**Product:** a battery-driven robot that drives round a standing pallet and winds stretch film on it.

**Who needs it and why**
- Public supply depots (hospital, school and civil-protection stores) wrap mixed loads by hand. They buy through framework tenders, where the lowest price that meets the specification wins.
- Their own fitters mend it with hand tools. Wearing parts must be ordinary trade sizes.

**Volume and cost**
- 400 a year.
- Works cost at most €4,800; tooling at most €30,000 in all.

**Work**
- Loads from 600 × 800 mm to 1,200 × 2,400 mm; film from 120 mm or less above the floor to at least 1,900 mm.
- 20 loads of 1,200 × 800 × 1,800 mm an hour; 50 on a charge; recharged within 12 h from 100 to 240 V.
- Film stretched by 200 % before it reaches the load; wrapping tension settable from 35 to 95 N.
- Film rolls: 500 mm wide, 76 mm core, up to 250 mm across and 20 kg.

**Size and handling**
- At most 2,000 mm long, 2,200 mm high with the film lowered, and 400 kg without film.
- One person moves it between bays by a handle that takes 200 N.
- Lifted by fork trucks with tines of 100 × 40 mm.

**Loads and safety**
- Dry indoor concrete floors, 5 to 40 °C.
- Anything that may touch the load presses on it with at most 150 N, and takes a knock of 250 N.
- It stands a backward lean of 5° with a full roll raised.
- At full speed it stops before anything hard reaches a person in front.
- EN 415-6; guards to ISO 13857; stop functions to PL d.

**Maker**
- A mid-sized machine builder with machining, sheet-metal, welding, coating and assembly shops, and suppliers of castings, forgings, mouldings, gears, springs, extrusions and electronics.

## Design

## What the brief loads

The film needs a tall mast, and the roll must hang behind it, clear of the machine. Three cases follow:

- **Overhang.** A 20 kg roll stands 511 mm behind the rear axle. On a 590 mm wheelbase it lifts 20 × 511 / 590 = 17 kg off the front wheels.
- **Touch.** 250 N acts sideways on whatever follows the load.
- **Hand.** 200 N acts at the end of a long handle.

## Following the load, driving, lifting, stretching

| Choice | Taken | Weighed | Why the other loses |
|---|---|---|---|
| Guiding | sprung steering with a feeler wheel | scanner and powered steering | adds a motor and a costly sensor against the €4,800 |
| Drive | rear axle with differential | driven, steered front wheel | the overhang unloads the front wheels |
| Lift | roller chain, worm gear | screw Tr 20 × 4 | 84 mm/s needs 1,260 rpm; a 1.8 m screw whips near 600 |
| Pre-stretch | motor on geared rollers | rollers pulled by the film | would put about 133 N on the load; 95 N is the limit |
| Shell | vacuum-formed ABS | injection moulding | a mould for a shell about 980 mm long breaks the tooling limit |

## Keeping the front wheels down

The belly plate and cross wall are 20 mm steel. They weigh about 37 and 17 kg, well ahead of the axle. Two 33 kg batteries also stand ahead of it. The carriage's top, hood and doors are aluminium. Two skids under the mast, 25 mm off the floor, meet it at about atan(25 / 271) = 5° of lean.

The deck is 8 mm plate. Fork pockets of 150 × 50 × 3 mm box tube run across under it and leave 144 × 44 mm inside.

## Feeler and steering

The feeler wheel leads the kingpin by 270 mm and stands 741 mm out, so the load steers the machine away. A tension spring turns the steering toward the load with 28 Nm when straight: 28 / 0.27 = 104 N on the load. A damper slows its return.

Under a knock of 250 N the wheel's 20 mm post is stressed most at its lowest setting: 250 N × 143.5 mm / 785 mm³ = 46 MPa.

The speed is set by the steering angle. An analogue sensor over a spiral edge on the steering box reads it, and its swing also counts corners. A round load gives no swing, so it must be wrapped by time.

## Handle

The tiller is a bowed 30 × 20 × 2 mm tube. 200 N sideways at the grip acts at the cable hole on 0.62 m in bending and 0.46 m in twist: 124 Nm / 1,050 mm³ = 118 MPa, or about 140 MPa with the twist. The 15 mm foot below it sees about 150 MPa. Both are S355. A gas spring parks the tiller, and a sensor lets a cycle run only when it is parked.

## Drives against their needs

| Axis | Needs | Has |
|---|---|---|
| Traction | rolling at 3 % and the film's pull: 358 kg × 9.81 × 0.03 + 95 N = 200 N | 36 Nm / 0.12 m = 300 N; 730 N peak |
| Lift | (45 + 20) kg × 9.81 = 638 N; 21 Nm on a 32.6 mm sprocket radius | 830 N, 27 Nm |
| Film | (⅔ × 200 − 35) N × 37.5 mm = 3.7 Nm | 5 Nm |

The 45 kg of carriage and the 200 N of stretching force are estimates. Traction runs at 2,500 / 28 = 89 rpm, or 1.12 m/s. The worm holds the lift without power.

The trolley's rollers stand 180 mm apart. With the weight 270 mm behind the chain, each loaded roller takes 638 × 270 / 180 / 2 = 480 N, which a 6200 bearing carries easily. The front rollers sit in slots, so they can be set to a folded mast.

## Film path

Gears of 60 and 20 teeth turn two 75 mm polyurethane-covered rollers at 1:3, which is 200 % stretch. A sprung dancer then swings in a loop between two fixed idlers. Its film lever stays at 105 to 110 mm wherever the load stands. The spring balances 30 N at rest and 109 N at full swing, and a sensor over the arm sets the motor's speed. The idlers turn on the same bought flanged bushes as the tiller, 12 × 14 × 12 mm, held in turned plugs, so that no bush that wears is made to drawing.

Two interlocked doors and a clear fixed guard close off the nips.

## People in the way

A spring-steel hoop runs ahead of the machine, clamped at each end to a hinged flap. A knock turns a flap and forces its switch open. Under the carriage, a plate on a guide rod rises 20 mm and stops the lift.

## Materials and processes at 400 a year

| Pieces | Material | Process | What it asks of the shape |
|---|---|---|---|
| Chassis, steering box, trolley | S235 plate | laser, weld | flat outlines, holes cut in place |
| Mast, carriage upright | S235, 4 mm | laser, brake | open channels, inside radius 4 mm |
| Head cover | DC01, 1.5 mm | laser, roll, brake | one curvature |
| Hood, doors, chain guard | aluminium 5052 | laser, brake | room for the punch |
| Feeler arm | S235 square tube | saw, weld | mitred joints |
| Kingpin; journals | S355; C45 | turn | steps and standard seats |
| Pinions; large gear | C45; aluminium | turn, hob | through bore and keyway |
| Guide rollers, idler plugs | acetal | turn | plain revolved forms |
| Shell, lid | ABS, 4 and 3 mm | vacuum form, rout | draft, openings cut afterwards |

Transaxle, gearmotors, wheels, batteries, switches, damper and gas springs are bought.

## Cables

The tiller's lead runs down the kingpin's 11 mm bore, where turning only twists it. An energy chain inside the chain guard feeds the carriage. Lift-motor and lamp leads rise inside the mast. Three M12 sensors share one plug type and pin-out, and a swapped lead could set a wrong speed, so coding pins key each plug to its own socket.

## Assembly and service

1. Weld and coat the frames.
2. Fit the axle, steering and electrics, then shell and batteries.
3. Build the mast with its trolley and bolt it on.
4. Hang the carriage on four screws and complete it.
5. Add tiller, feeler and bumper.

Batteries leave through the hatch under the lid. The guide rollers' screws are reached through plugged holes in the mast's sides.

## Check against the brief

| Target | Verdict |
|---|---|
| Works cost, tooling | not costed yet, and both sums must be worked out before release; served by sprung steering, laser-cut and folded steel, a vacuum-formed shell and bought drives |
| Load sizes | to be tested |
| Film from 120 to 1,900 mm | top met: about 2,150 mm at the limit sensor; bottom to be tested: the web's edge comes down to about 104 mm, but stretching narrows the film |
| 20 loads an hour | to be tested: 14 laps of about 9.5 s and 30 s of handling make 22 |
| 50 loads a charge | missed at 43 A: 88 Ah / 43 A is 2 h, about 55 loads, less some 30 % that the battery loses at that rate, or 38. Above a measured mean of 33 A it needs larger batteries and charger |
| Recharge in 12 h | to be tested: 110 Ah / 13 A = 8.5 h, plus the final phase; the charger takes 100 to 240 V |
| 200 % stretch | met by the gears; slip to be tested |
| 35 to 95 N | met by calculation: 30 to 109 N |
| Film roll | met: the plugs fit a 76 mm core and leave 500 mm between their flanges; a 250 mm roll stands 149 − 125 = 24 mm off the inlet guard; its 20 kg are in the lift's sum |
| Length, height | met as it parks: about 1,895 mm with the largest roll; 1,999 mm. With the steering held at its left lock, the feeler makes it about 2,120 mm long, which stays open: the buyer is asked if the 2,000 mm hold there too |
| 400 kg | estimated 338 kg; to be weighed |
| Handle 200 N | met by calculation in tube and foot: about 150 MPa in S355; the pivot's plastic bushes to be tested, and so is walking ahead of the hoop, as the grip, pulled right down, stands only about 105 mm in front of it |
| Fork tines | tines fit from the left, with 4 mm of height to spare; lifting to be tested, as the balance point lies close to the rear pocket; on the right the parked feeler arm stands before the front pocket, so a plate welded into that pocket's right end keeps the tines from reaching through. The balance point must be worked out with and without a roll. The rear pocket can't move back, as the drive tyres stand about 7 mm behind it; if the point lies behind the rear tine, the closed tubes let the machine tip by 4 mm over the 312 mm between the pockets, or 0.7°, before the front tine holds it, which the lifting test must show with a full roll |
| Press on load, 150 N | 104 N with the steering straight; further left the spring reaches 35 Nm, or at most 35 / 0.27 = 130 N, as the lever there is no shorter; corners to be tested |
| Knock, 250 N | 46 MPa in the post; the arm's flange and welds to be tested |
| Lean of 5° | to be tested; balance point estimated at 8.4° |
| Stop before contact | missed in front of the feeler, which stands outside the bumper; ahead of the body to be tested: 20 mm trip + 56 mm delay + 237 mm braking = 313 mm of 429 mm, and 219 mm of 259 mm at the right lock; missed beyond about 28° to the left, where no lower speed is set yet |
| Trade-size wearing parts | missed in part: bearings, bushes, chain and wheels are trade sizes; guide rollers and the film rollers' covers are made to drawing; a trade guide roller that suits the mast and carries 480 N has to be found, and the buyer is asked if exchange film rollers will do |
| 5 to 40 °C | not shown: the batteries' capacity at 5 °C and the heat of drives and charger under the shell at 40 °C have to be worked out |
| Mending with hand tools | to be tried: screws, nuts and circlips come off with them, but bearings and idler plugs are pressed in |
| EN 415-6, ISO 13857, PL d | to be assessed on the finished machine |

The hoop leads the parked tiller by 429 mm, which leaves 429 − 313 = 116 mm straight ahead; a hoop 100 mm shorter would leave 16 mm. From there to the right lock the margin is tightest at the lock, with 259 − 219 = 40 mm. To the left the lead shrinks alike, to 308 mm at 28°, but the steering sensor stays covered and no lower speed is set, so the 313 mm of full speed is too long. The controller must slow the machine once the sensor is covered further than when straight; to what speed has to be worked out down to the left lock. These sums assume a floor friction of 0.5, so a dusty floor can still use that up. The long hoop's trip has to be tested, and so has its room at the left lock, where the lowered feeler wheel passes it by only about 7 mm. The lift's safety plate is next: it uses about 17.5 of its 20 mm. It reaches under the whole of the largest roll, which would overhang a plate cut like the carriage's base by 73 mm. The roll's edge lies 238 + 125 = 363 mm from the guide rod, and the plate's right rear corner, which bends by 5.5 mm, about 410 mm. Bending grows at least with the square of that distance, so under the roll's edge it is about 5.5 × (363 / 410)² = 4.3 mm. The feeler's arm and wheel must reach past the bumper to the load, and have no switch of their own. They need a switched bumper ahead of them that yields further than the machine takes to stop; its room beside the load has to be worked out.

The feeler's bumper and trade guide rollers aren't in the model that follows. I hold back its release until both are put right, the speed to the left is limited, the balance point over the fork pockets, the works cost, the tooling and the behaviour at 5 and 40 °C are worked out, the mean current while wrapping is measured and the buyer has answered on the film rollers and the length; whatever then falls short of the brief must be changed first.

design.py (build123d, millimetres) builds the pieces and their assembly, and ends with product, the parts list, where each made piece names the folder of its shop programs. Its other words: bodies: what moves as one, the first standing still; joins: how the copies of a body hold; joints: a tree, each at 0 in the pose drawn; stops: copies that meet at the end of a range; loops: pins that close a linkage; couples: gears, screws, belts and cables; followers: pushed along until they touch; rolls: how it runs on the floor; springs: their two ends; cables: drawn only; order: each copy with the way it comes from, and how far; show: about six seconds of the product at work; along: threaded on before the wire is fixed; yearly: how many are made in a year; spec: the ratings, loads, sizes and flows of such a product; drives: what moves each axis; tools: tool points with their payload. Part 1 of 6:

FILE: design.py
"""Self-propelled pallet stretch wrapper. x runs from the nose to the mast, y to the machine's right, z up."""

import functools
import math

from build123d import *


X, Y, Z = Vector(1, 0, 0), Vector(0, 1, 0), Vector(0, 0, 1)
SIDES = (-1, 1)  # left, right
ON_BASE = (Align.CENTER, Align.CENTER, Align.MIN)
EDGE_BREAK = 0.3  # the long cut edges that a hand meets are broken so much before coating, and are drawn square


def polar(radius, degrees, about=(0, 0)):
    return about[0] + radius * math.cos(math.radians(degrees)), about[1] + radius * math.sin(math.radians(degrees))


def at(point, axis=Z, across=None):
    """A place whose z points along the axis."""
    return Plane(Vector(point), x_dir=across, z_dir=axis).location


# ---- Chassis
DECK_Z, DECK_T, DECK_HALF, DECK_NOSE, DECK_REAR = 253, 8, 359, (-490, 190), 125  # nose: start and length of its round
DECK_TOP = DECK_Z + DECK_T
FRAME_Y, FRAME_T, SKIRT_T = 349, 8, 3  # inner face of a side frame
SKIRT_Y = FRAME_Y + FRAME_T + SKIRT_T
SKIRT_FRONT, SKIRT_REAR, SKIRT_LOW = -550, -121, 14
POCKET_W, POCKET_H, POCKET_T, POCKET_X = 150, 50, 3, (-475, -163)  # fork pockets
POCKET_Z = DECK_Z - POCKET_H
FORK_STOP, FORK_STOP_Y = (120, 8, 42), 350  # in the front pocket's right end, it keeps the tines off the parked feeler arm
SKIRT_SCREWS = [(-496, 32), (-460, 32), (-474, 190), (-236, 190)]
WALL_X, WALL_T, WALL_TOP = -424, 20, 191  # cross wall; it and the belly plate are thick, as mast and carriage overhang the rear axle
BELLY_Z, BELLY_T, BELLY_X, WHEEL_ROOM = 20, 20, (-548, -165), 160  # belly plate, cut round the front wheels' sweep
RAIL_H, RAIL_T, RAIL_LEAN, RAIL_Y = 30, 6, 3, 360.3  # the shell is screwed to these; y of the outer face at the screws
GUSSET, GUSSET_T, GUSSET_Y = 165, 8, 86
SKID_Z, SKID_FOOT = 25, 40  # skids under the mast end a backward pitch at 5 degrees; with a full roll at the top, the balance point is at 8.4
DECK_CABLE_HOLE = (78, -135, 40)  # x, y, diameter
LEAD_HOLE = 20  # for a small grommet
BUMPER_LEAD_Z, BUMPER_CLIPS = POCKET_Z - 7, [(POCKET_X[1], 110), (POCKET_X[0] + 25, 300)]  # the bumper switches' leads hang under the fork pockets

# ---- Traction
AXLE_X, REAR_R, REAR_W, REAR_Y, REAR_RIM = 5, 120, 74, 352, 102
MOUNT_W, MOUNT_H, MOUNT_T, MOUNT_L, MOUNT_Y, MOUNT_BOLT = 120, 100, 6, 50, 200, 35  # box tube over each axle tube
PAD_TOP, AXLE_PAD_T = DECK_Z - MOUNT_H, 12
TRACTION_MOTOR = (-100, 105)  # x and z of its axis
HALF_SHAFT_D, HUB_Y, WHEEL_STUD = 25, (283, 335), 20  # axle end of 25 mm with a key DIN 6885 8 x 7
TREADS, TREAD_W, TREAD_DEEP = 48, 4, 2.5  # notches in each shoulder of a rear tyre

# ---- Bumper
BAND_Z, BAND_H, BAND_T, BAND_NOSE, BAND_END = 31, 100, 1, -1252, -516
BAND_R, BAND_OPEN = FRAME_Y + FRAME_T, 3  # it is rolled so many degrees more open than it sits, and leans both flaps on their stops
BAND_EDGE = 0.4  # the strip is sold with round edges
CLAMP_X, CLAMP_W, CLAMP_T, CLAMP_SCREWS = -539, 20, 3, (10, 41, 59, 90)
# Each end of the band is clamped to a hinged flap, whose tail the switch's plunger holds against the skirt.
# A knock of 15 to 25 mm anywhere has to spread the hoop and turn a flap, which forces its switch open
BAND_MID = BAND_Z + BAND_H / 2
FLAP_PIVOT, FLAP_PIN, FLAP_T, FLAP_H, FLAP_EAR, FLAP_TAIL, FLAP_TAIL_H = (-514, 335), (12, 120), 4, 77, 12, -440, 30
FLAP_PINS = [(FLAP_PIVOT[0], s * FLAP_PIVOT[1]) for s in SIDES]
BUMPER_SWITCH, SWITCH_LUG = (-452, BAND_MID), (46, 76)  # the lug bridges the frame's window, and stops the flap before the plunger's travel ends

# ---- Steering; its own x points rearward when it stands straight
KINGPIN_X, RIGHT_LOCK, LEFT_LOCK = -585, 35, 56
STEERING = Pos(KINGPIN_X, 0, 0) * Rot(0, 0, -RIGHT_LOCK)  # the spring holds it at the right lock
BOX_IN, BOX_T, BOX_FRONT, BOX_REAR, BOX_TOP, BOX_LOW = 21, 8, -164, 36, 199, 72
BOX_OUT = BOX_IN + BOX_T
FRONT_R, FRONT_W, FRONT_Y, FRONT_RIM, FRONT_AXLE_D = 90, 50, 70, 70, 25
HOUSING_Z, HOUSING_TOP, HOUSING_D, HOUSING_FLANGE, HOUSING_FLANGE_T, HOUSING_PCD = 255, 321, 78, 124, 8, 102
KINGPIN_BORE, KINGPIN_THREAD = 11, 27  # the tiller's cable runs up the bore
HOUSING_SCREWS = [polar(HOUSING_PCD / 2, 45 + 90 * k) for k in range(4)]
LEVER_Z, LEVER_T, LEVER_L, LEVER_W, LEVER_ANGLE, LEVER_FLATS = 323, 15, 85, 30, -28, 24
STOP_R, STOP_D, STOP_SLEEVE, STOP_WALL, STOP_L = 82, 25, 35, 5.4, 25
STOP_OFF = math.degrees(math.asin((LEVER_W + STOP_SLEEVE) / 2 / STOP_R))
STOPS = [polar(STOP_R, a, (KINGPIN_X, 0)) for a in (LEVER_ANGLE - STOP_OFF, LEVER_ANGLE + RIGHT_LOCK + LEFT_LOCK + STOP_OFF)]
SPRING_Z = LEVER_Z + LEVER_T + 24.8  # the eye stands on its lock nut
SPRING_R, SPRING_POST, SPRING_POST_T = 70, (-472, -322), 8
SPRING_ENDS = [Vector(*polar(SPRING_R, LEVER_ANGLE, (KINGPIN_X, 0)), SPRING_Z), Vector(SPRING_POST[0], SPRING_POST[1] + 38, SPRING_Z)]
SPRING_WAY = (SPRING_ENDS[1] - SPRING_ENDS[0]).normalized()
STEERING_HOOKS = [SPRING_ENDS[0] + SPRING_WAY * 6.9, SPRING_ENDS[1] - SPRING_WAY * 6.9]  # its hooks lie in the eyes
STEERING_SPRING = dict(wire=5, outer=44, active_coils=24, free_length=193)  # 12 Nm at the right lock, 28 straight, 35 at most
# Let go at the left lock, the steering returns against a damper: the feeler wheel stays under 1.4 m/s, and the stop takes under 2 J
DAMPER_R, DAMPER_LUG, DAMPER_POST = 60, 150, (KINGPIN_X, 244)  # its pin's radius, and its angle from the lever
DAMPER_ROD, DAMPER_TUBE, DAMPER_STROKE, DAMPER_L, DAMPER_SPACER = 8, 18, 100, 285, 7.5
DAMPER_PINS = [DAMPER_POST, polar(DAMPER_R, LEVER_ANGLE + DAMPER_LUG, (KINGPIN_X, 0))]
# The steering top's left edge is a spiral vane under an analogue sensor, which it covers when straight and uncovers toward the right lock.
# The controller sets the speed by this angle, and counts laps by its swing at each corner: 9 degrees round a load of 600 x 600, 13 to 21 round a pallet
VANE_R, VANE_AT, VANE_RISE, VANE_TURNS = 80, 235, 8, (-38, 0, 45)  # the sensor's place; the edge's fall from straight to the right lock, and the angles that it spans
STEERING_SENSOR = polar(VANE_R, VANE_AT, (KINGPIN_X, 0))

# ---- Feeler, on the steering; the arm's own x runs outward from its flange
# The wheel leads the kingpin by 270 and stands 740 out, so the load always steers the machine off, on a lever of 270 or more.
# Round loads from 600 x 600 up only the tyre touches: the arm stays 80 off them, and the flank 175
ARM, ARM_T, ARM_R, ARM_HIGH, ARM_TIP, CLAMP_HOLE = 35, 2.5, 4, 244, 32, 9
ARM_LOW, FLANGE_T, ARM_ROOT, ARM_SWEEP = BOX_TOP - ARM / 2, 8, -100, 25  # it is swept forward, and stops 25 short of skirt and fork pocket
ARM_INNER, ARM_OUTER, CRANK = 290, 180, Vector(240, -144, ARM_HIGH - ARM_LOW)  # the crank runs outward, rearward and up
CRANK_AXIS, CRANK_ANGLE = Axis((0, 0, 0), X.cross(CRANK)), X.get_angle(CRANK)
ARM_CUTS = [X.rotate(Axis.Z, -ARM_SWEEP), *(X.rotate(CRANK_AXIS, s * CRANK_ANGLE / 2) for s in (1, -1))]  # normals: at the flange, on both arms at the crank, and on the crank itself
INNER_ARM = STEERING * Pos(ARM_ROOT, BOX_OUT + FLANGE_T, ARM_LOW) * Rot(0, 0, 90 + ARM_SWEEP)
OUTER_ARM = INNER_ARM * Pos(X * ARM_INNER + CRANK)
FEELER = OUTER_ARM * Pos(ARM_OUTER, 0, -ARM_HIGH)
FLANGE_SCREWS = [(-128, 146), (-90, 146), (-68, 184)]
POST_D, POST_Z, POST_L, FEELER_DROP = 20, 89, 325, 81  # lowered, the tyre runs on the pallet, and still passes outside the bumper, by 7 at the left lock
FEELER_Z, FEELER_R, FEELER_W, FEELER_HUB, KNOBS = 164, 130, 85, 75, 32  # tyre 3.00-4
POST_CHAMFER = 0.5
POST_PIN_Z = ARM_HIGH + ARM / 2 + FEELER_DROP + 2  # keeps the post from dropping out
COLLAR_D, COLLAR_H = 32, 14  # DIN 705

# ---- Tiller, on the steering
TILLER_CENTRE, TILLER_R, TILLER_FROM, TILLER_TO, TILLER_ENDS = (402, 322), 625, 194, 118, 48
TILLER_W, TILLER_H, TILLER_T, TILLER_CORNER, TILLER_SWING = 30, 20, 2, 3, 65
TILLER_PIVOT = polar(TILLER_ENDS + 37, TILLER_FROM + 90, polar(TILLER_R, TILLER_FROM, TILLER_CENTRE))
FOOT_T, FOOT_TAIL, FOOT_W, HUB_D, HUB_L = 15, 37, 22, 22, 39.6
SWING_PIN = 12  # the gas spring parks the tiller from up to 50 degrees; pushed further, it stays down on this pin, clear of the lid
TILLER_STRUT = [(-13, 58), polar(FOOT_TAIL, -90, TILLER_PIVOT)]  # the gas spring's eyes
SWING_STOP = polar(math.hypot(28, (FOOT_W + SWING_PIN) / 2), TILLER_SWING - 90 + math.degrees(math.atan2((FOOT_W + SWING_PIN) / 2, 28)), TILLER_PIVOT)
PARK_STOP_Z, TILLER_CABLE_Z, TILLER_CABLE_UP, TILLER_HOLE, STRUT_Y = 176, 156, 66, 9, -12.3
PARK_SENSOR = (-176.5, 132)  # its face, 3 behind the parked tiller, which leaves its range within 3 degrees
PARK_STOP_X = TILLER_CENTRE[0] - math.sqrt((TILLER_R - TILLER_W / 2) ** 2 - (TILLER_CENTRE[1] - PARK_STOP_Z + 6.5) ** 2) + 5.3  # its head meets the tube
TILLER_FOOT = Pos(TILLER_PIVOT[0], 0, TILLER_PIVOT[1]) * Rot(0, 180 - TILLER_FROM, 0)
TILLER_HEADING, TILLER_CABLE_HOLE = Z.rotate(Axis.Y, 180 - TILLER_FROM), TILLER_FOOT * at((TILLER_W / 2 - 1, 0, TILLER_CABLE_UP), X)
HEAD_X, HEAD_Z = polar(TILLER_R, TILLER_TO, TILLER_CENTRE)
HEAD = STEERING * Pos(HEAD_X, 0, HEAD_Z) * Rot(0, 90 - TILLER_TO, 0)  # its x runs on along the tiller
HEAD_L, HEAD_W, HEAD_H, HEAD_T, HEAD_DROP, ROCKER_UP = 102, 40, 60, 2, 4, 10
LOOP_D, LOOP_T, LOOP_R, LOOP_REACH, LOOP_ENDS, LOOP_DROP = 20, 1.5, 40, 130, (-92, 66), 6.5
STRUT_ROD, STRUT_TUBE, STRUT_STROKE, STRUT_L = 6, 15, 60, 185  # both gas springs

# ---- Mast and lift
MAST_X, MAST_REAR, MAST_HALF, MAST_T, MAST_SLOT, MAST_LOW, MAST_TOP, CAP_T = 137, 284, 100, 4, 60, 85, 1985, 10
MAST_IN = MAST_X + MAST_T
BRACKET_TOP = 440
MAST_BOLTS = [(y, z) for y in (-51, 51) for z in (215, 310, 410)]
# The chain guard is a lipped trough, open to the rear: its back shuts off the lift chain, and the energy chain runs inside it
GUARD_X, GUARD_HALF, GUARD_T, GUARD_MOUTH, GUARD_SCREWS, GUARD_TAB = 248, 48.5, 2, 31, (-37, 37), 12
GUARD_HOLES = [(y, z) for z in (MAST_LOW - CAP_T / 2, MAST_TOP + CAP_T / 2) for y in GUARD_SCREWS]
PITCH, SPROCKET_TEETH, CHAIN_RUN, CHAIN_X, SPROCKET_Z = 12.7, 16, 140, 170, 1910  # chain 08B-1; its run in pitches
SPROCKET_R, IDLER_Z = PITCH / 2 / math.sin(math.pi / SPROCKET_TEETH), SPROCKET_Z - CHAIN_RUN * PITCH
GEARBOX_SCREWS = [polar(37.5, 45 + 90 * k, (0, SPROCKET_Z)) for k in range(4)]  # flange of a size 40 worm reducer
SPACER_L = CHAIN_X - 6 - MAST_IN  # behind the idler sprocket
LIFT_DOWN, LIFT_UP, BUFFER_H = 865, 745, 25
LAMP_Z, COVER_LOW, COVER_T, COVER_X, COVER_SLOPE, COVER_RECESS, COVER_TONGUE = 1476, 1556, 1.5, 127, 33, 26, 60
COVER_TOP, COVER_SCREWS, TONGUE_SCREWS = MAST_TOP + CAP_T, [(y, COVER_LOW + 9) for y in (-60, 0, 60)], [(MAST_X + 15, s * 18) for s in SIDES]
MAST_CABLE_HOLES, MAST_CABLE_D = [(-10, 475), (-10, 1690)], 50
CLIP_Y, CLIP_T, CLIP_GAP = 34, 2, 10  # cable clips: their rows in the mast, their foot and the room over it
MAST_CLIPS = [*((-CLIP_Y, z) for z in (680, 1150, 1340)), *((25, z) for z in (262, 360))]
LANE_CLIPS = (350, 750)  # in the guard, below the energy chain

# ---- Trolley
TROLLEY_Z, TROLLEY_H, CHEEK_Y, CHEEK_T, LUG_X, LUG_W, LUG_H = 1095, 240, 50, 8, 298, 45, 64
ROLLER_D, ROLLER_Y, ROLLER_W, ROLLER_PLAY, ROLLER_SLOT = 56, 71, 18, 0.2, 5  # the front rollers are set to the mast in slots
ROLLER_STAND = ROLLER_Y - CHEEK_Y - CHEEK_T
ROLLER_LIP, ROLLER_GROOVE, CIRCLIP_T = 4.5, (31.4, 1.3), 1.2  # a roller stands out so far behind its bearing, which a circlip DIN 472 30 x 1.2 shuts in
ROLLERS = [(x, z) for x in (MAST_IN + ROLLER_D / 2 + ROLLER_PLAY, MAST_REAR - MAST_T - ROLLER_D / 2 - ROLLER_PLAY) for z in (-90, 90)]
# Each roller is run to a plugged hole in the mast's side. Its screw is set or drawn through this; its nut is held, and a worn roller taken out, from the rear
ACCESS_D, ACCESS_HOLES = 22, [(x, 600) for x, _ in ROLLERS[::2]]
SIDE_PADS, SIDE_PAD = [(210, z) for z in (-90, 90)], (22, 8, 45)  # nylon pads, screwed out to the mast's sides: diameter, height, stud
FLAG_X, FLAG_Z = 153, -105  # the lug on the cheek that the limit switches see
LIFT_SENSORS = [(-54, TROLLEY_Z + FLAG_Z - LIFT_DOWN + 10), (-54, TROLLEY_Z + FLAG_Z + LIFT_UP)]
BRIDGE_X, BRIDGE_H = CHAIN_X + 11, 150
ANCHOR_SCREWS = [(SPROCKET_R - 19, z) for z in (-12, 12)]
LUG_SCREW_Y, LUG_Z = 78, (TROLLEY_H - LUG_H) / 2
CARRIAGE_SCREWS = [(s * LUG_SCREW_Y, TROLLEY_Z + t * LUG_Z) for s in SIDES for t in SIDES]
BUFFERS = [(212, s * (CHEEK_Y + CHEEK_T / 2)) for s in SIDES]

# ---- Film carriage
UPRIGHT_X, UPRIGHT_T, UPRIGHT_Y, UPRIGHT_LIP = LUG_X + CHEEK_T, 4, (-100, 205), 28
BASE_Z, PLATE_T, TOP_Z = 912, 8, 1470
BASE_TOP, TOP_TOP = BASE_Z + PLATE_T, TOP_Z + PLATE_T
HOOD_REAR, HOOD_Y, HOOD_LOW, HOOD_TOP, HOOD_T = 597, (-25, 215, 314), 1473, 1579.5, 1.5
HOOD_SLANT, HOOD_POSTS, HOOD_LEADS = 22, [(370, -8), (570, 35), (345, 190), (510, 272)], (352, 150)  # the right side widens to the rear
HOOD_RISE = math.tan(math.radians(HOOD_SLANT))
SLANT = Pos(UPRIGHT_X, HOOD_Y[1]) * Rot(0, 0, HOOD_SLANT)  # its x runs along that side, its y outward
LEDGE_W, LEDGE_T, LEDGE_SCREWS = 25, 12, [(UPRIGHT_X + UPRIGHT_T + 13, y) for y in (45, 105, 165)]
ROLL_AT, ROLL_D, ROLL_L, ROLL_Z, CORE_D, SPINDLE_D = (516, -160), 222, 500, 938, 76, 25  # film core of 76 mm
LARGEST_ROLL = 250  # the safety plate reaches under all of it
LOWER_PLUG, UPPER_PLUG, PLUG_L = (110, ROLL_Z - BASE_TOP), (88, 4), 37  # their flanges, and how far they enter the core
MODULE, WHEEL_TEETH, PINION_TEETH, GEAR_Z, GEAR_W, BACKLASH = 2.5, 60, 20, 1481, 20, 0.15  # 200 % pre-stretch
GEAR_CENTRES = MODULE * (WHEEL_TEETH + PINION_TEETH) / 2
SLOW_AT, MOTOR_ANGLE = (485, 60), 153
FAST_AT, MOTOR_AT = polar(GEAR_CENTRES, 90, SLOW_AT), polar(GEAR_CENTRES, MOTOR_ANGLE, SLOW_AT)
MOTOR_SCREWS = [polar(33, 15 + 90 * k, MOTOR_AT) for k in range(4)]
STRETCH_D, STRETCH_TUBE, STRETCH_WALL, WEB_MARGIN = 75, 60, 4, 6  # the rubber stands out so far on both sides of the film
STRETCH_Z, STRETCH_L = ROLL_Z - WEB_MARGIN, ROLL_L + 2 * WEB_MARGIN
SEAT_D, SEAT_FLANGE, SEAT_FLANGE_T, SEAT_PCD = 44, 68, 5, 56  # bearing seats of the stretch rollers
JOURNAL_D, JOURNAL_DEEP = 54, 20  # the plug in each end of the tube
FLOAT = 0.5  # each roller hangs in its upper bearing, and has this play in the lower one
LOWER_JOURNAL = (STRETCH_Z - BASE_Z - 11 - FLOAT, STRETCH_Z - BASE_Z - FLOAT)  # shoulder and end, from the tube
UPPER_JOURNAL = (TOP_TOP - 11 - STRETCH_Z - STRETCH_L, GEAR_Z + GEAR_W - 0.5 - STRETCH_Z - STRETCH_L)
GEAR_BORE, KEY, KEY_TOP, KEY_AT = 15.02, (5, 16), 9.8, GEAR_Z + GEAR_W / 2 - STRETCH_Z - STRETCH_L  # key DIN 6885 5 x 5 x 16
SEAT_SCREWS = [polar(SEAT_PCD / 2, 120 * k) for k in range(3)]
# The film runs from the roll round the inlet idler, 150 degrees round the slow roller, 165 round the fast one, and by the outlet idler, the dancer and the exit idler to the load.
# With both doors open, its roped tail is passed by hand through gaps of 25 or more; only the way in, which stays open, is 19 wide
IDLERS, IDLER_D, IDLER_WALL, IDLER_SEAT, IDLER_SHAFT = [(385, 20), (570, 185), (572, 300)], 40, 2.5, 36, 12  # inlet, outlet, exit
# The dancer swings about the outlet idler, in a loop between two fixed idlers: the film's lever is 105 to 110, wherever the load stands
DANCER_ARM, DANCER_REST, DANCER_SWING, DANCER_T, DANCER_W = 70, 135, 22, 4, 28
SPINE_R, SPINE_TURN = 52, 140  # the frame's upright, and its angle from the arms
DANCER_AT = polar(DANCER_ARM, DANCER_REST, IDLERS[1])
IDLER_LOW, IDLER_TOP = BASE_TOP + DANCER_T + 0.5, TOP_Z - DANCER_T - 0.5
IDLER_PLAY, BUSH_L, BUSH_FLANGE, TIE_THREAD, SPINDLE_THREAD = 0.5, 18, 2, 15, 20
IDLER_L = IDLER_TOP - IDLER_LOW - 2 * (BUSH_FLANGE + IDLER_PLAY)
DANCER_ANCHOR, DANCER_SPRING_Z = (434, 205), TOP_TOP + 14
PIN_GROOVE = DANCER_SPRING_Z - IDLER_TOP - DANCER_T
DANCER_WAY = (Vector(DANCER_AT) - Vector(DANCER_ANCHOR)).normalized()
DANCER_HOOKS = [Vector(*DANCER_ANCHOR, DANCER_SPRING_Z) - DANCER_WAY * 4.15, Vector(*DANCER_AT, DANCER_SPRING_Z) + DANCER_WAY * 4.65]
DANCER_SPRING = dict(wire=2.2, outer=16, active_coils=20, free_length=89)  # for 30 to 110 N of film tension
DANCER_SENSOR = polar(30, DANCER_REST + 17, IDLERS[1])  # the arm's edge crosses its face over the whole swing
# The safety plate is screwed to a rod that slides in both carriage plates, so it rises level wherever it is pushed, with 44 N. It hangs on three pins, and the last lifts the switch's lever.
# Of its 20 of travel, 6.5 open the switch, 5.5 go in bending at the far corner, and 5.5 stop the lift from 84 mm/s (50 ms, then braking)
SAFETY_GAP, SAFETY_T, SAFETY_PINS, SAFETY_HOLE, SAFETY_HEAD = 20, 6, [(325, -70), (325, 180), (412, 63)], 10, 4
SAFETY_PIN_L, SAFETY_Z = PLATE_T + SAFETY_GAP + SAFETY_HEAD, BASE_Z - SAFETY_GAP
GUIDE_AT, GUIDE_D, GUIDE_SEAT, GUIDE_THREAD, GUIDE_L = (340, 0), 20, 23, 23, TOP_TOP + 8 - SAFETY_Z
CASE_L, CASE_W, CASE_H, CASE_HOLES = 62, 31, 30, [(-38, s * 10) for s in SIDES]  # the plate's and the doors' safety switches
PLATE_SWITCH, TRIP_L, TRIP_ROLLER = (391, 96), 25, 18  # its shaft, and its lever, which is set to lie on the pin 15 degrees before it opens
TRIP_ANGLES = [math.degrees(math.asin((CASE_H / 2 - SAFETY_HEAD - rise - TRIP_ROLLER / 2) / TRIP_L)) for rise in (0, SAFETY_GAP)]
# Two interlocked doors and a clear fixed guard shut the stretch rollers in. No slot is over 20 wide, or nearer than 120 to a nip if it is over 10 (ISO 13857)
DOOR_T, DOOR_INSET, DOOR_LIFT, DOOR_TAB, DOOR_SWING, DOOR_KEY_T, DOOR_KEY_HOLE = 2, 9, 5.5, 14, 90, 3, 9
DOOR_SIZES = [(265, 90), (240, 175)]  # rear and side door: from the pivot to the free edge, and to the key
DOORS = [Pos(HOOD_REAR - DOOR_INSET, 10), SLANT * Pos(DOOR_SIZES[1][0] + 6, -DOOR_INSET) * Rot(0, 0, 90)]  # about each pivot: x points outward, y along the leaf
DOOR_PIVOTS = [tuple(door.position)[:2] for door in DOORS]
CASES = [Pos(*PLATE_SWITCH, BASE_TOP), *(door * Pos(DOOR_INSET - 7, key, BASE_TOP) for door, (_, key) in zip(DOORS, DOOR_SIZES))]
CASE_SCREWS = [tuple((case * Pos(*p)).position)[:2] for case in CASES for p in CASE_HOLES]
SCREEN_X, SCREEN_Y, SCREEN_T, SCREEN_TABS, TAB_W, TAB_HOLE = (388, HOOD_REAR - 3), -8, 6, (408, 485, 562), 7.8, 10  # the clear guard stands by its tabs in holes of both plates
PLUG_AT, PHOTOCELL = (UPRIGHT_X + 17, 1342), SLANT * at((100, 0, 1545), Y, X)
PLUG_HOLE, (PLUG_SCREWS, PLUG_LEADS) = 12.5, ([(PLUG_AT[0], PLUG_AT[1] + s * z) for s in SIDES] for z in (35, 10))

# ---- Energy chain: it stands in the guard as a loop, fixed to the guard's back on the right and to the carriage on the left
TRACK_W, TRACK_H, TRACK_BORE, TRACK_R, TRACK_BOSS = 27, 15, (20, 10.5), 38, 2
TRACK_X = GUARD_X + GUARD_T + TRACK_BOSS + TRACK_W / 2
TRACK_POST = UPRIGHT_X - TRACK_X - TRACK_W / 2 - TRACK_BOSS
TRACK_ENDS, TRACK_RUN = (TROLLEY_Z - 20, TROLLEY_Z + 50), 830  # heights of its fixed and moving end; its two straights together
TRACK_TOP = (sum(TRACK_ENDS) + TRACK_RUN) / 2
TRACK_FOOT, TRACK_HOLES = (28.5, 30), [(-15, -8), (-15, -22)]  # an end bracket's width and length, and its holes from the middle of the leg
TRACK_SCREWS = [[(s * (TRACK_R + u), z + v) for u, v in TRACK_HOLES] for s, z in zip((1, -1), TRACK_ENDS)]
SADDLE_AT, SADDLE_T, CHAIN_CABLE = (-72, TROLLEY_Z - 28), 10, 7  # holds both cables to the carriage, clear of the mast

# ---- Batteries and controls
BATTERY_W, BATTERY_L, BATTERY_H, BATTERY_X = 175, 345, 240, (-344, -166)
BATTERY_MID, KERB_L, KERB_H, KERB_T = sum(BATTERY_X) / 2, 120, 25, 6
# The kerbs stand a battery's whole size apart, and no weld bead lies between them; its narrower foot has play there until the bar clamps it
KERBS = [*(Pos(BATTERY_MID, s * (BATTERY_L + KERB_T) / 2, DECK_TOP) for s in SIDES), *(Pos(BATTERY_MID + k * (BATTERY_W + KERB_T), 0, DECK_TOP) * Rot(0, 0, 90) for k in (-1, 0, 1))]
BATTERY_RODS = [BATTERY_MID + s * (BATTERY_W + 22) for s in SIDES]
PANEL_X, PANEL_Y, PANEL_W, PANEL_T = (-440, 95), -245, 120, 6
PANEL_TOP = DECK_TOP + PANEL_T
PANEL_SCREWS = [(x, PANEL_Y + s * 50) for x in (PANEL_X[0] + 10, PANEL_X[1] - 10) for s in SIDES]
CONTROLLER_X, CONTACTOR_X, DRIVE_X, BOARD_X = -345, -238, (-172, -108), 5
CONTROLLER_HOLES, CONTACTOR_HOLES, DRIVE_HOLES = [(s * 64, s * 42) for s in SIDES], [(0, s * 38) for s in SIDES], [(0, s * 48) for s in SIDES]
BOARD_L, BOARD_W, BOARD_T, BOARD_UP = 140, 100, 1.6, 10
BOARD_HOLES = [(a * 65, b * 45) for a in (-1, 0, 1) for b in SIDES]
BOARD_PLUGS = {"supply": (-53, 40), "traction": (-27, 40), "charger": (-13, 40), "corner": (14, 40), "low limit": (27, 40), "top limit": (40, 40), "encoder": (53, 40),
               "lift": (-51, -40), "film": (-38, -40), "tiller": (-26, -40), "lamp": (-14, -40), "safety": (20, -40), "carriage": (46, -40), "lid": (62, 0)}
CHARGER_AT, CHARGER_HOLES = (-210, 298), [(s * 112, 0) for s in SIDES]
FUSE_BLOCKS, FUSE_HOLES, FUSE_H = [(-10, -137), (-10, -168)], [(s * 38, 0) for s in SIDES], 22  # before and behind the contactor
SOCKET_AT, SOCKET_L, SOCKET_HOLES = (34, 0), 100, [(0, s * 28) for s in SIDES]
SAFETY_UNIT_AT, SAFETY_UNIT_H, SAFETY_UNIT_HOLES = (-20, -328), 70, [(s * 54, 0) for s in SIDES]
TERMINALS_AT, EARTH_AT, POLE_FUSE_H = (70, -55), (15, 160), 23
SMALL_UNIT_H, SMALL_UNIT_HOLES = 30, [(s * 30, 0) for s in SIDES]
SERVICE_X, SERVICE_Y, SERVICE_W, SERVICE_T, SERVICE_TOP = 45, 320, 80, 4, 445  # key switch and mains inlet stand behind a window in the right flank, away from the carriage
INLET_Z, KEY_SWITCH_Z, SERVICE_SCREWS = 350, 410, [(SERVICE_X + s * 25, SERVICE_Y - 82) for s in SIDES]
UNIT_FOOT, UNIT_H, STUD_H, POLE_Y = 5, 42, 14, 135  # these units' screw lugs, cases and terminals
CONTROLLER_STUDS = [(x, 28) for x in (-39, -13, 13, 39)]  # M1, M2, B-, B+
DECK_UNIT_SCREWS = [(x + u, y + v) for (x, y), holes in ((CHARGER_AT, CHARGER_HOLES), (SOCKET_AT, SOCKET_HOLES), (SAFETY_UNIT_AT, SAFETY_UNIT_HOLES), (TERMINALS_AT, SMALL_UNIT_HOLES),
                                                           *((p, FUSE_HOLES) for p in FUSE_BLOCKS)) for u, v in holes]
PANEL_UNIT_SCREWS = [(x + u, PANEL_Y + v) for x, holes in ((CONTROLLER_X, CONTROLLER_HOLES), (CONTACTOR_X, CONTACTOR_HOLES), *((x, DRIVE_HOLES) for x in DRIVE_X)) for u, v in holes]
BOARD_POSTS = [(BOARD_X + u, PANEL_Y + v) for u, v in BOARD_HOLES]

# ---- Shell and lid
SHELL_T, LID_T, LID_PROUD, LID_TOP = 4, 3, 6.5, 804
# Plan sections of the shell: z, nose x, tail x, half width, length of the rounded ends
DOME = [(110, -709, 284, 372, 200), (340, -697, 270, 361, 200), (425, -682, 264, 354, 200), (495, -657, 255, 343, 200), (560, -621, 243, 326, 200),
        (630, -569, 224, 300, 200), (685, -517, 199, 268, 195), (722, -470, 172, 237, 185), (755, -412, 134, 196, 165), (782, -345, 80, 146, 135),
        (802, -265, 0, 70, 80)]
CONSOLE = [(110, 0), (425, 0), (495, 0.01), (560, 0.03), (630, 0.075), (685, 0.05), (722, 0.08), (755, 0.17), (782, 0.3), (802, 0.3)]  # z, swell of the lid's left half
CONSOLE_RAMPS = (-475, -365, -5, 75)  # x where the swell starts, is full, starts to fall, ends
SECTIONS, RING_POINTS = 23, 72
NOSE_EDGE, TAIL_EDGE, SIDE_EDGE = 208, 140, 254  # heights of the shell's lower edge
ARCH_FRONT, ARCH_REAR, ARCH_R = -553, 124, 85
SHELL_SCREW_X, SHELL_SCREW_Z, SHELL_SEAT = (-489, -326, -163, 0), 278, 3.7  # the seat is the wall left under a screw's head
SHELL_SEATS = [at((x, s * RAIL_Y, SHELL_SCREW_Z), (s * Y).rotate(Axis.X, s * RAIL_LEAN), X) * Pos(0, 0, SHELL_SEAT) for s in SIDES for x in SHELL_SCREW_X]
MAST_NOTCH = (104, 741, 756)  # half width, height at the sides and in the middle
LID_X, LID_TILT, LID_FLOOR = -220, 45, 370  # lid and hatch are trimmed along a line that leans to the left, down to this height
LID_PLANE = Plane((LID_X, 0, 0), x_dir=X, z_dir=Z.rotate(Axis.X, LID_TILT))
LID_OUTLINE = [(258, 41, 95), (302, 140, 160), (313, 300, 400), (313, 555, 60), (190, 655, 200)]  # one half: across, up the slope, corner radius
HATCH_OUTLINE = [(236, 67, 75), (277, 150, 160), (287, 300, 400), (287, 540, 45), (178, 636, 180)]
FINGER_W, FINGER_H = 146, 50
CHEEK_AXIS, CHEEK_R, CHEEK_X = (-160, 632), 171, -4  # the raised rim behind the keypad: y and z of its axis
SCOOP_PLANE = Plane((LID_X, -359, 440), x_dir=X, z_dir=Z.rotate(Axis.X, 72))
SCOOP_W, SCOOP_H, LOCK_UP, LOCK_GRIP = 66, 124, 68, 16
KEEPER_W, KEEPER_T, KEEPER_SCREWS = 170, 3, [(LID_X + s * 65, -320) for s in SIDES]
LID_RESTS, LID_REST_H = [(s * 45, 41) for s in SIDES], 10  # rubber feet on the keeper, on which the shut lid lies
HINGE_AT, HINGE_X, HINGE_T, HINGE_POST_T, LID_SWING = (175, 715), (-250, -110), 5, 6, 65  # outer faces of the posts
NECK_R, NECK_W, NECK_FROM, NECK_TO = 136, 20, 156, 212  # the goose neck
LID_PLATE_T, LID_PAD_T, LID_WASHER_T, LID_PAD_Y = 10, 3, 2, (-10, 50)  # the plate is bonded into the lid on the bench; the hinge's pad is screwed to it through wide holes
LID_PLATE_Z = LID_TOP - LID_T - 0.1 - LID_PLATE_T
LID_PAD_Z, LID_SCREWS = LID_PLATE_Z - LID_PAD_T, [(x - s * 18, y) for x, s in zip(HINGE_X, SIDES) for y in (2, 38)]
LID_STRUT, LID_STRUT_X = [(196, 575), polar(48, NECK_TO, HINGE_AT)], HINGE_X[0] - 8.7  # posts and gas spring leave the batteries' way through the hatch free
LID_STOP = polar(NECK_W / 2 + 3, NECK_TO - LID_SWING - 90, polar(28, NECK_TO - LID_SWING, HINGE_AT))  # a pin that the open arm meets
LOCK = SCOOP_PLANE.location * Pos(0, LOCK_UP) * Rot(0, 0, -90)  # its cam points along x

# ---- Keypad; u across and v up its slope
PAD_W, PAD_H, PAD_T = 326, 230, 2
PAD_PLANE = Plane((-178, -323, 624), x_dir=X, z_dir=Z.rotate(Axis.X, 43))
PAD = PAD_PLANE.location
PAD_WINDOW = (278, 200, 120)  # in the lid: width, height, middle
PAD_SCREWS = [(u, v) for u in (-151, 151) for v in (22, 198)]
KEY_D, KEYS = 29, [(u, v) for u in (-116, -81, 81, 116) for v in (194, 159, 124, 89, 48)]
DISPLAY, DISPLAYS = (25, 19, 8), [(20, v) for v in (188, 148, 108)]  # two digits of 14.2 mm
START_AT, STOP_AT = (-20, 50), (26, 50)  # buttons in holes of 22.3
KEY_BOARD, KEY_BOARD_NOTCH, KEY_BOARD_DOWN = (270, 28, 216), (-46, 62, 82), 8  # width, lower and upper edge
KEY_BOARD_HOLES, KEY_BOARD_PLUG = [(u, v) for u in (-98.5, 98.5) for v in (68.5, 176.5)] + [(-20, 148)], (-20, 168)

# ---- Standard parts
BEARINGS = {"6200": (10, 30, 9), "6202": (15, 35, 11), "6206": (30, 62, 16)}
STEEL_FIT, PLASTIC_FIT = 0.02, 0.08  # what a seat in metal or in acetal is bored under its bearing
HEXAGON = {3: 5.5, 4: 7, 5: 8, 6: 10, 8: 13, 10: 16, 12: 18, 20: 30}  # across flats
COARSE = {3: 0.5, 4: 0.7, 5: 0.8, 6: 1, 8: 1.25, 10: 1.5, 12: 1.75}
SOCKET = {3: 2.5, 4: 3, 5: 4, 6: 5, 8: 6, 10: 8, 12: 10}
HEADS = {"ISO4762": {4: (7, 4), 5: (8.5, 5), 6: (10, 6), 8: (13, 8), 10: (16, 10), 12: (18, 12)}, "ISO7380": {4: (7.6, 2.2), 5: (9.5, 2.75), 6: (10.5, 3.3), 10: (17.5, 5.5)},
         "ISO4017": {8: (13, 5.3), 10: (16, 6.4), 12: (18, 7.5)}, "ISO10642": {4: (8.96, 2.48), 6: (13.44, 3.72), 8: (17.92, 4.96)}, "ISO7045": {3: (5.6, 2.4)}}  # across, high
NUT_HEIGHTS = {"ISO4032 M8": (6.8, 0), "ISO4035 M6": (3, 0), "ISO4035 M8": (4, 0), "ISO4035 M10": (5, 0), "ISO4035 M12x1": (6, 0),
               "ISO10511 M4": (3.2, 1.8), "ISO7040 M8": (6.8, 2.4), "ISO7040 M10": (8.4, 3), "ISO7040 M12": (10.8, 3.6), "ISO10511 M20x1.5": (18, 6)}  # hexagon, nylon collar
SENSOR_L, SWITCH_BARREL = 60, 22  # proximity and plunger switches, M12 x 1

# ======================================== Sketches and bodies that several pieces share

def rounded(corners):
    """A face through corners (x, y) or (x, y, radius)."""
    with BuildSketch(mode=Mode.PRIVATE) as face:
        with BuildLine():
            Polyline([c[:2] for c in corners], close=True)
        make_face()
        for x, y, radius in (c for c in corners if len(c) > 2):
            fillet(face.vertices().sort_by_distance((x, y, 0))[0], radius)
    return face.sketch if face.face().normal_at().Z > 0 else rounded(corners[::-1])


def both_halves(half):
    return [*half, *((-c[0], *c[1:]) for c in reversed(half))]


def box_outline(x0, x1, y0, y1, radius=0):
    return rounded([(x, y, radius) if radius else (x, y) for x, y in ((x0, y0), (x1, y0), (x1, y1), (x0, y1))])


def circles(d, centres):
    with BuildSketch(mode=Mode.PRIVATE) as faces:
        with Locations([tuple(c) for c in centres]):
            Circle(d / 2)
    return faces.sketch


def folded(middle, thickness):
    """The section of a bent sheet along its middle line; each inside radius is one thickness."""
    points = [Vector(p) for p in middle]
    ways = [(b - a).normalized() for a, b in zip(points, points[1:])]
    sides = []
    for side in SIDES:
        row = []
        for p, a, b in zip(points, [ways[0], *ways], [*ways, ways[-1]]):
            q = p + Z.cross(a + b) * (side * thickness / 2 / (1 + a.dot(b)))
            turn = a.cross(b).Z * side
            row.append((q.X, q.Y) if abs(turn) < 1e-9 else (q.X, q.Y, thickness if turn > 0 else 2 * thickness))
        sides.append(row)
    return rounded(sides[0] + sides[1][::-1])


def box_section(width, height, wall, radius):
    with BuildSketch(mode=Mode.PRIVATE) as section:
        RectangleRounded(width, height, radius)
        RectangleRounded(width - 2 * wall, height - 2 * wall, radius - wall, mode=Mode.SUBTRACT)
    return section.sketch


def stepped(*steps, bore=0, edge=0.5):
    """Half the section of a turned piece. Each step is (diameter, from z, to z); its outer corners are chamfered."""
    line = []
    for k, (d, z0, z1) in enumerate(steps):
        below, above = (steps[j][0] if 0 <= j < len(steps) else 0 for j in (k - 1, k + 1))
        line += [(d / 2 - edge, z0), (d / 2, z0 + edge)] if d - below > 2 * edge + 1 else [(d / 2, z0)]
        line += [(d / 2, z1 - edge), (d / 2 - edge, z1)] if d - above > 2 * edge + 1 else [(d / 2, z1)]
    return rounded([(bore / 2, steps[0][1]), *line, (bore / 2, steps[-1][2])])


def tapped(d, depth):
    """Half the section of a blind tapped hole that goes down from z = 0, with the tap drill's run-on and point."""
    pitch = COARSE[d]
    core, floor = round(d - pitch, 1) / 2, depth + 3 * pitch
    return rounded([(0, 0), (d / 2, 0), (d / 2, -depth), (core, -depth), (core, -floor), (0, -floor - 0.6 * core)])


def rod(d, length, wall=0):
    with BuildPart() as bar:
        Cylinder(d / 2, length, align=ON_BASE)
        if wall:
            Hole(d / 2 - wall)
    return bar.part


# ======================================== Chassis

def make_deck():
    with BuildPart() as deck:
        with BuildSketch():
            add(rounded([(DECK_NOSE[0], -DECK_HALF), (DECK_REAR, -DECK_HALF, 60), (DECK_REAR, DECK_HALF, 60), (DECK_NOSE[0], DECK_HALF)]))
            with Locations((DECK_NOSE[0], 0)):
                Ellipse(DECK_NOSE[1], DECK_HALF)
            add(circles(HOUSING_D - 1.6, [(KINGPIN_X, 0)]), mode=Mode.SUBTRACT)
            add(circles(DECK_CABLE_HOLE[2], [DECK_CABLE_HOLE[:2]]), mode=Mode.SUBTRACT)
            add(circles(12, [STEERING_SENSOR]), mode=Mode.SUBTRACT)
            add(circles(8, [(KINGPIN_X + x, y) for x, y in HOUSING_SCREWS] + [(x, 0) for x in BATTERY_RODS]), mode=Mode.SUBTRACT)
            add(circles(6, PANEL_SCREWS + KEEPER_SCREWS + SERVICE_SCREWS), mode=Mode.SUBTRACT)
            add(circles(5, [*DECK_UNIT_SCREWS, EARTH_AT]), mode=Mode.SUBTRACT)
        extrude(amount=DECK_T)
    return deck.part


def make_fork_pocket():
    with BuildPart() as pocket:
        with BuildSketch(Plane.XZ):
            add(box_section(POCKET_W, POCKET_H, POCKET_T, 2 * POCKET_T))
        extrude(amount=SKIRT_Y, both=True)
    return pocket.part


def make_fork_stop():
    with BuildPart() as stop:
        Box(*FORK_STOP, align=ON_BASE)
    return stop.part


def side_top():
    """The upper edge of a side frame or skirt, from the rear, stepping round the fork pockets."""
    rear, front = POCKET_X[1] - POCKET_W / 2, POCKET_X[0] + POCKET_W / 2
    return [(SKIRT_REAR, SKIRT_LOW, 3), (SKIRT_REAR, POCKET_Z), (rear, POCKET_Z), (rear, DECK_Z), (front, DECK_Z), (front, POCKET_Z), (SKIRT_FRONT, POCKET_Z)]


def make_side_frame():
    steps = [(SKIRT_FRONT - 5, BAND_H), (BAND_END + 3, FLAP_H), (FLAP_PIVOT[0] + FLAP_EAR + 6, FLAP_TAIL_H), (FLAP_TAIL + 4, 0)]  # the window for the bumper's flap
    with BuildPart() as frame:
        with BuildSketch(Plane.XZ):
            add(rounded([*side_top(), (SKIRT_FRONT, SKIRT_LOW, 3)]))
            for (x0, high), (x1, _) in zip(steps, steps[1:]):
                add(box_outline(x0, x1, BAND_MID - high / 2 - 3, BAND_MID + high / 2 + 3), mode=Mode.SUBTRACT)
            add(circles(4, SKIRT_SCREWS), mode=Mode.SUBTRACT)
        extrude(amount=FRAME_T / 2, both=True)
    return frame.part


def skirt_sheet(upper_ear):
    ear, low, high = SKIRT_FRONT - 25, BAND_Z - 3, BAND_Z + BAND_H + 2  # ears above and below the bumper band
    front = [(SKIRT_FRONT, high + 28), (ear, high + 28, 3), (ear, high)] if upper_ear else [(SKIRT_FRONT, high, 3)]
    with BuildPart() as skirt:
        with BuildSketch(Plane.XZ):
            add(rounded([*side_top(), *front, (BAND_END + 3, high), (BAND_END + 3, low), (ear, low), (ear, low - 7), (SKIRT_FRONT + 30, SKIRT_LOW)]))
            add(circles(4.5, SKIRT_SCREWS), mode=Mode.SUBTRACT)
        extrude(amount=SKIRT_T / 2, both=True)
    return skirt.part


def make_skirt():
    return skirt_sheet(True)


def make_right_skirt():
    """It has no upper ear, which leaves a finger's room behind the feeler's arm."""
    return skirt_sheet(False)


def make_cross_wall():
    with BuildPart() as wall:
        with BuildSketch(Plane.YZ):
            add(box_outline(-FRAME_Y, FRAME_Y, BELLY_Z + BELLY_T, WALL_TOP))
        extrude(amount=WALL_T)
    return wall.part


def make_belly_plate():
    with BuildPart() as belly:
        with BuildSketch():
            add(box_outline(*BELLY_X, -FRAME_Y, FRAME_Y))
            add(circles(2 * WHEEL_ROOM, [(KINGPIN_X, 0)]), mode=Mode.SUBTRACT)
            add(circles(24, [(-300, s * 200) for s in SIDES]), mode=Mode.SUBTRACT)  # drains
            add(circles(FLAP_PIN[0] - 2 * STEEL_FIT, FLAP_PINS), mode=Mode.SUBTRACT)
        extrude(amount=BELLY_T)
    return belly.part


def make_deck_rib():
    """It takes the mast's overhang from its bracket to the rear fork pocket."""
    with BuildPart() as rib:
        with BuildSketch(Plane.XZ):
            add(box_outline(POCKET_X[1] + POCKET_W / 2, DECK_REAR, POCKET_Z, DECK_Z))
        extrude(amount=GUSSET_T / 2, both=True)
    return rib.part


def make_axle_mount():
    with BuildPart() as mount:
        with BuildSketch(Plane.XZ):
            add(box_section(MOUNT_W, MOUNT_H, MOUNT_T, 2 * MOUNT_T))
        extrude(amount=MOUNT_L / 2, both=True)
        with BuildSketch(Plane.XY.offset(-MOUNT_H / 2)):
            add(circles(11, [(s * MOUNT_BOLT, 0) for s in SIDES]))
        extrude(amount=MOUNT_T, mode=Mode.SUBTRACT)
    return mount.part


def make_mast_bracket():
    with BuildPart() as bracket:
        with BuildSketch(Plane.YZ):
            add(rounded(both_halves([(MAST_HALF, MAST_LOW - CAP_T), (MAST_HALF, BRACKET_TOP, 8)])))
            add(circles(12, MAST_BOLTS), mode=Mode.SUBTRACT)
            add(circles(26, LIFT_SENSORS[:1]), mode=Mode.SUBTRACT)
            add(box_outline(-18, 18, IDLER_Z - 26, IDLER_Z + 18, 12), mode=Mode.SUBTRACT)  # for the tensioner's nut
        extrude(amount=MAST_X - DECK_REAR)
    return bracket.part


def make_mast_gusset():
    with BuildPart() as gusset:
        with BuildSketch(Plane.XZ):
            add(rounded([(0, 0), (0, GUSSET), (-15, GUSSET), (-GUSSET, 15), (-GUSSET, 0)]))
        extrude(amount=GUSSET_T / 2, both=True)
    return gusset.part


def make_tip_skid():
    with BuildPart() as skid:
        with BuildSketch(Plane.XZ):
            add(rounded([(MAST_X, MAST_LOW - CAP_T), (MAST_REAR - 8 - SKID_FOOT, SKID_Z, 30), (MAST_REAR - 8, SKID_Z, 12), (MAST_REAR - 8, MAST_LOW - CAP_T)]))
        extrude(amount=GUSSET_T / 2, both=True)
    return skid.part


def make_mast_end():
    """The plate that closes the mast's top, and the shelf on which it stands."""
    with BuildPart() as end:
        with BuildSketch():
            add(rounded([(MAST_X, -MAST_HALF), (MAST_REAR, -MAST_HALF, 2 * MAST_T), (MAST_REAR, MAST_HALF, 2 * MAST_T), (MAST_X, MAST_HALF)]))
            add(circles(6, BUFFERS), mode=Mode.SUBTRACT)
            add(circles(4, TONGUE_SCREWS), mode=Mode.SUBTRACT)
        extrude(amount=CAP_T)
        for y in GUARD_SCREWS:
            with BuildSketch(Plane((MAST_REAR, y, CAP_T / 2), x_dir=Y, z_dir=-Z)):
                add(tapped(5, 10))
            revolve(axis=Axis((0, y, CAP_T / 2), X), mode=Mode.SUBTRACT)
    return end.part

def make_shell_rail():
    with BuildPart() as rail:
        with BuildSketch():
            add(box_outline(SHELL_SCREW_X[0] - 10, SHELL_SCREW_X[-1] + 10, DECK_TOP - SHELL_SCREW_Z + 0.3, DECK_TOP - SHELL_SCREW_Z + 0.3 + RAIL_H))
            add(circles(5, [(x, 0) for x in SHELL_SCREW_X]), mode=Mode.SUBTRACT)
        extrude(amount=RAIL_T / 2, both=True)
    return rail.part


def make_battery_kerb():
    with BuildPart() as kerb:
        Box(KERB_L, KERB_T, KERB_H, align=ON_BASE)
    return kerb.part


def make_battery_bar():
    with BuildPart() as bar:
        with BuildSketch(Plane.YZ):
            add(folded([(-19, 18), (-19, 1.5), (19, 1.5), (19, 18)], 3))
        extrude(amount=BATTERY_W + 36, both=True)
        with Locations([(x - BATTERY_MID, 0) for x in BATTERY_RODS]):
            Hole(4.5)
    return bar.part


def make_stop_post():
    return rod(STOP_D, LEVER_Z + LEVER_T - DECK_TOP)


def make_damper_post():
    """It is built head down."""
    return tie_rod(STOP_D, LEVER_Z + LEVER_T - DECK_TOP, 6, TIE_THREAD, both=False)


def make_stop_sleeve():
    return rod(STOP_SLEEVE, STOP_L, STOP_WALL)


def make_spring_post():
    with BuildPart() as post:
        with BuildSketch(Plane.XZ):
            add(rounded(both_halves([(22, DECK_TOP), (15, SPRING_Z + 16, 8)])))
            add(circles(9, [(0, SPRING_Z)]), mode=Mode.SUBTRACT)
        extrude(amount=SPRING_POST_T)
    return post.part


def make_hinge_post():
    y, z = HINGE_AT
    with BuildPart() as post:
        with BuildSketch(Plane.YZ):
            add(rounded([(y + 8, DECK_TOP), (y + 68, DECK_TOP), (y + 40, z - 90), (y + 12, z + 8, 10), (LID_STOP[0] + 5, LID_STOP[1] + 9, 8),
                         (LID_STOP[0] - 11, LID_STOP[1] + 4, 7), (y - 14, z - 10, 20), (y + 8, z - 80, 30)]))
            add(circles(6, [HINGE_AT, LID_STOP]), mode=Mode.SUBTRACT)
            add(circles(5, LID_STRUT[:1]), mode=Mode.SUBTRACT)
        extrude(amount=HINGE_POST_T / 2, both=True)
    return post.part


def make_lock_keeper():
    tip, knee = (SCOOP_PLANE.from_local_coords((0, v, KEEPER_T / 2 + 0.3 - LOCK_GRIP)) for v in (LOCK_UP - 20, 18))
    with BuildPart() as keeper:
        with BuildSketch(Plane.YZ):
            add(folded([(tip.Y, tip.Z), (knee.Y, knee.Z), (knee.Y, DECK_TOP + KEEPER_T / 2), (KEEPER_SCREWS[0][1] + 12, DECK_TOP + KEEPER_T / 2)], KEEPER_T))
        extrude(amount=KEEPER_W / 2, both=True)
        with BuildSketch(Plane.XY.offset(DECK_TOP)):
            with Locations([(x - LID_X, y) for x, y in KEEPER_SCREWS]):
                SlotCenterToCenter(4, 6.6, rotation=90)  # the lock is set here
        extrude(amount=KEEPER_T, mode=Mode.SUBTRACT)
    return keeper.part


def make_control_plate():
    with BuildPart() as plate:
        with BuildSketch():
            add(box_outline(*PANEL_X, PANEL_Y - PANEL_W / 2, PANEL_Y + PANEL_W / 2, 5))
            add(circles(6.6, PANEL_SCREWS), mode=Mode.SUBTRACT)
            add(circles(5, PANEL_UNIT_SCREWS), mode=Mode.SUBTRACT)
            add(circles(3, BOARD_POSTS), mode=Mode.SUBTRACT)
        extrude(amount=PANEL_T)
    return plate.part


def make_service_bracket():
    foot, face = DECK_TOP + SERVICE_T / 2, SERVICE_Y - SERVICE_T / 2
    with BuildPart() as bracket:
        with BuildSketch(Plane.YZ.offset(SERVICE_X)):
            add(folded([(SERVICE_SCREWS[0][1] - 35, foot), (face, foot), (face, SERVICE_TOP)], SERVICE_T))
        extrude(amount=SERVICE_W / 2, both=True)
        with BuildSketch(Plane.XZ.offset(-SERVICE_Y)):
            add(circles(22.3, [(SERVICE_X, KEY_SWITCH_Z)]))
            add(circles(16.5, [(SERVICE_X, INLET_Z)]))
            add(circles(5, [(SERVICE_X + u, INLET_Z) for u, _ in SMALL_UNIT_HOLES]))
        extrude(amount=SERVICE_T, mode=Mode.SUBTRACT)
        with Locations([(*p, DECK_TOP + SERVICE_T) for p in SERVICE_SCREWS]):
            Hole(3.3, SERVICE_T)
    return bracket.part


def make_control_board():
    with BuildPart() as board:
        with BuildSketch():
            Rectangle(BOARD_L, BOARD_W)
            add(circles(3.2, BOARD_HOLES), mode=Mode.SUBTRACT)
        extrude(amount=BOARD_T)
    return board.part


# ======================================== Bumper

def make_bumper_band():
    centre = BAND_NOSE + BAND_R + BAND_T
    with BuildPart() as band:
        with BuildSketch():
            with Locations((centre + 500, 0)):
                SlotCenterToCenter(1000, 2 * (BAND_R + BAND_T))
                SlotCenterToCenter(1000, 2 * BAND_R, mode=Mode.SUBTRACT)
        extrude(amount=BAND_H)
        fillet(band.edges().filter_by(Axis.Z, reverse=True), BAND_EDGE)
        split(bisect_by=Plane.YZ.offset(BAND_END), keep=Keep.BOTTOM)
        with BuildSketch(Plane.XZ):
            add(circles(5.5, [(CLAMP_X, z) for z in CLAMP_SCREWS]))
        extrude(amount=SKIRT_Y, both=True, mode=Mode.SUBTRACT)
    return band.part


def make_bumper_clamp():
    with BuildPart() as clamp:
        with BuildSketch(Plane.XZ):
            add(box_outline(-CLAMP_W / 2, CLAMP_W / 2, 1, BAND_H - 1, 2))
            add(circles(5.5, [(0, z) for z in CLAMP_SCREWS]), mode=Mode.SUBTRACT)
        extrude(amount=CLAMP_T / 2, both=True)
    return clamp.part
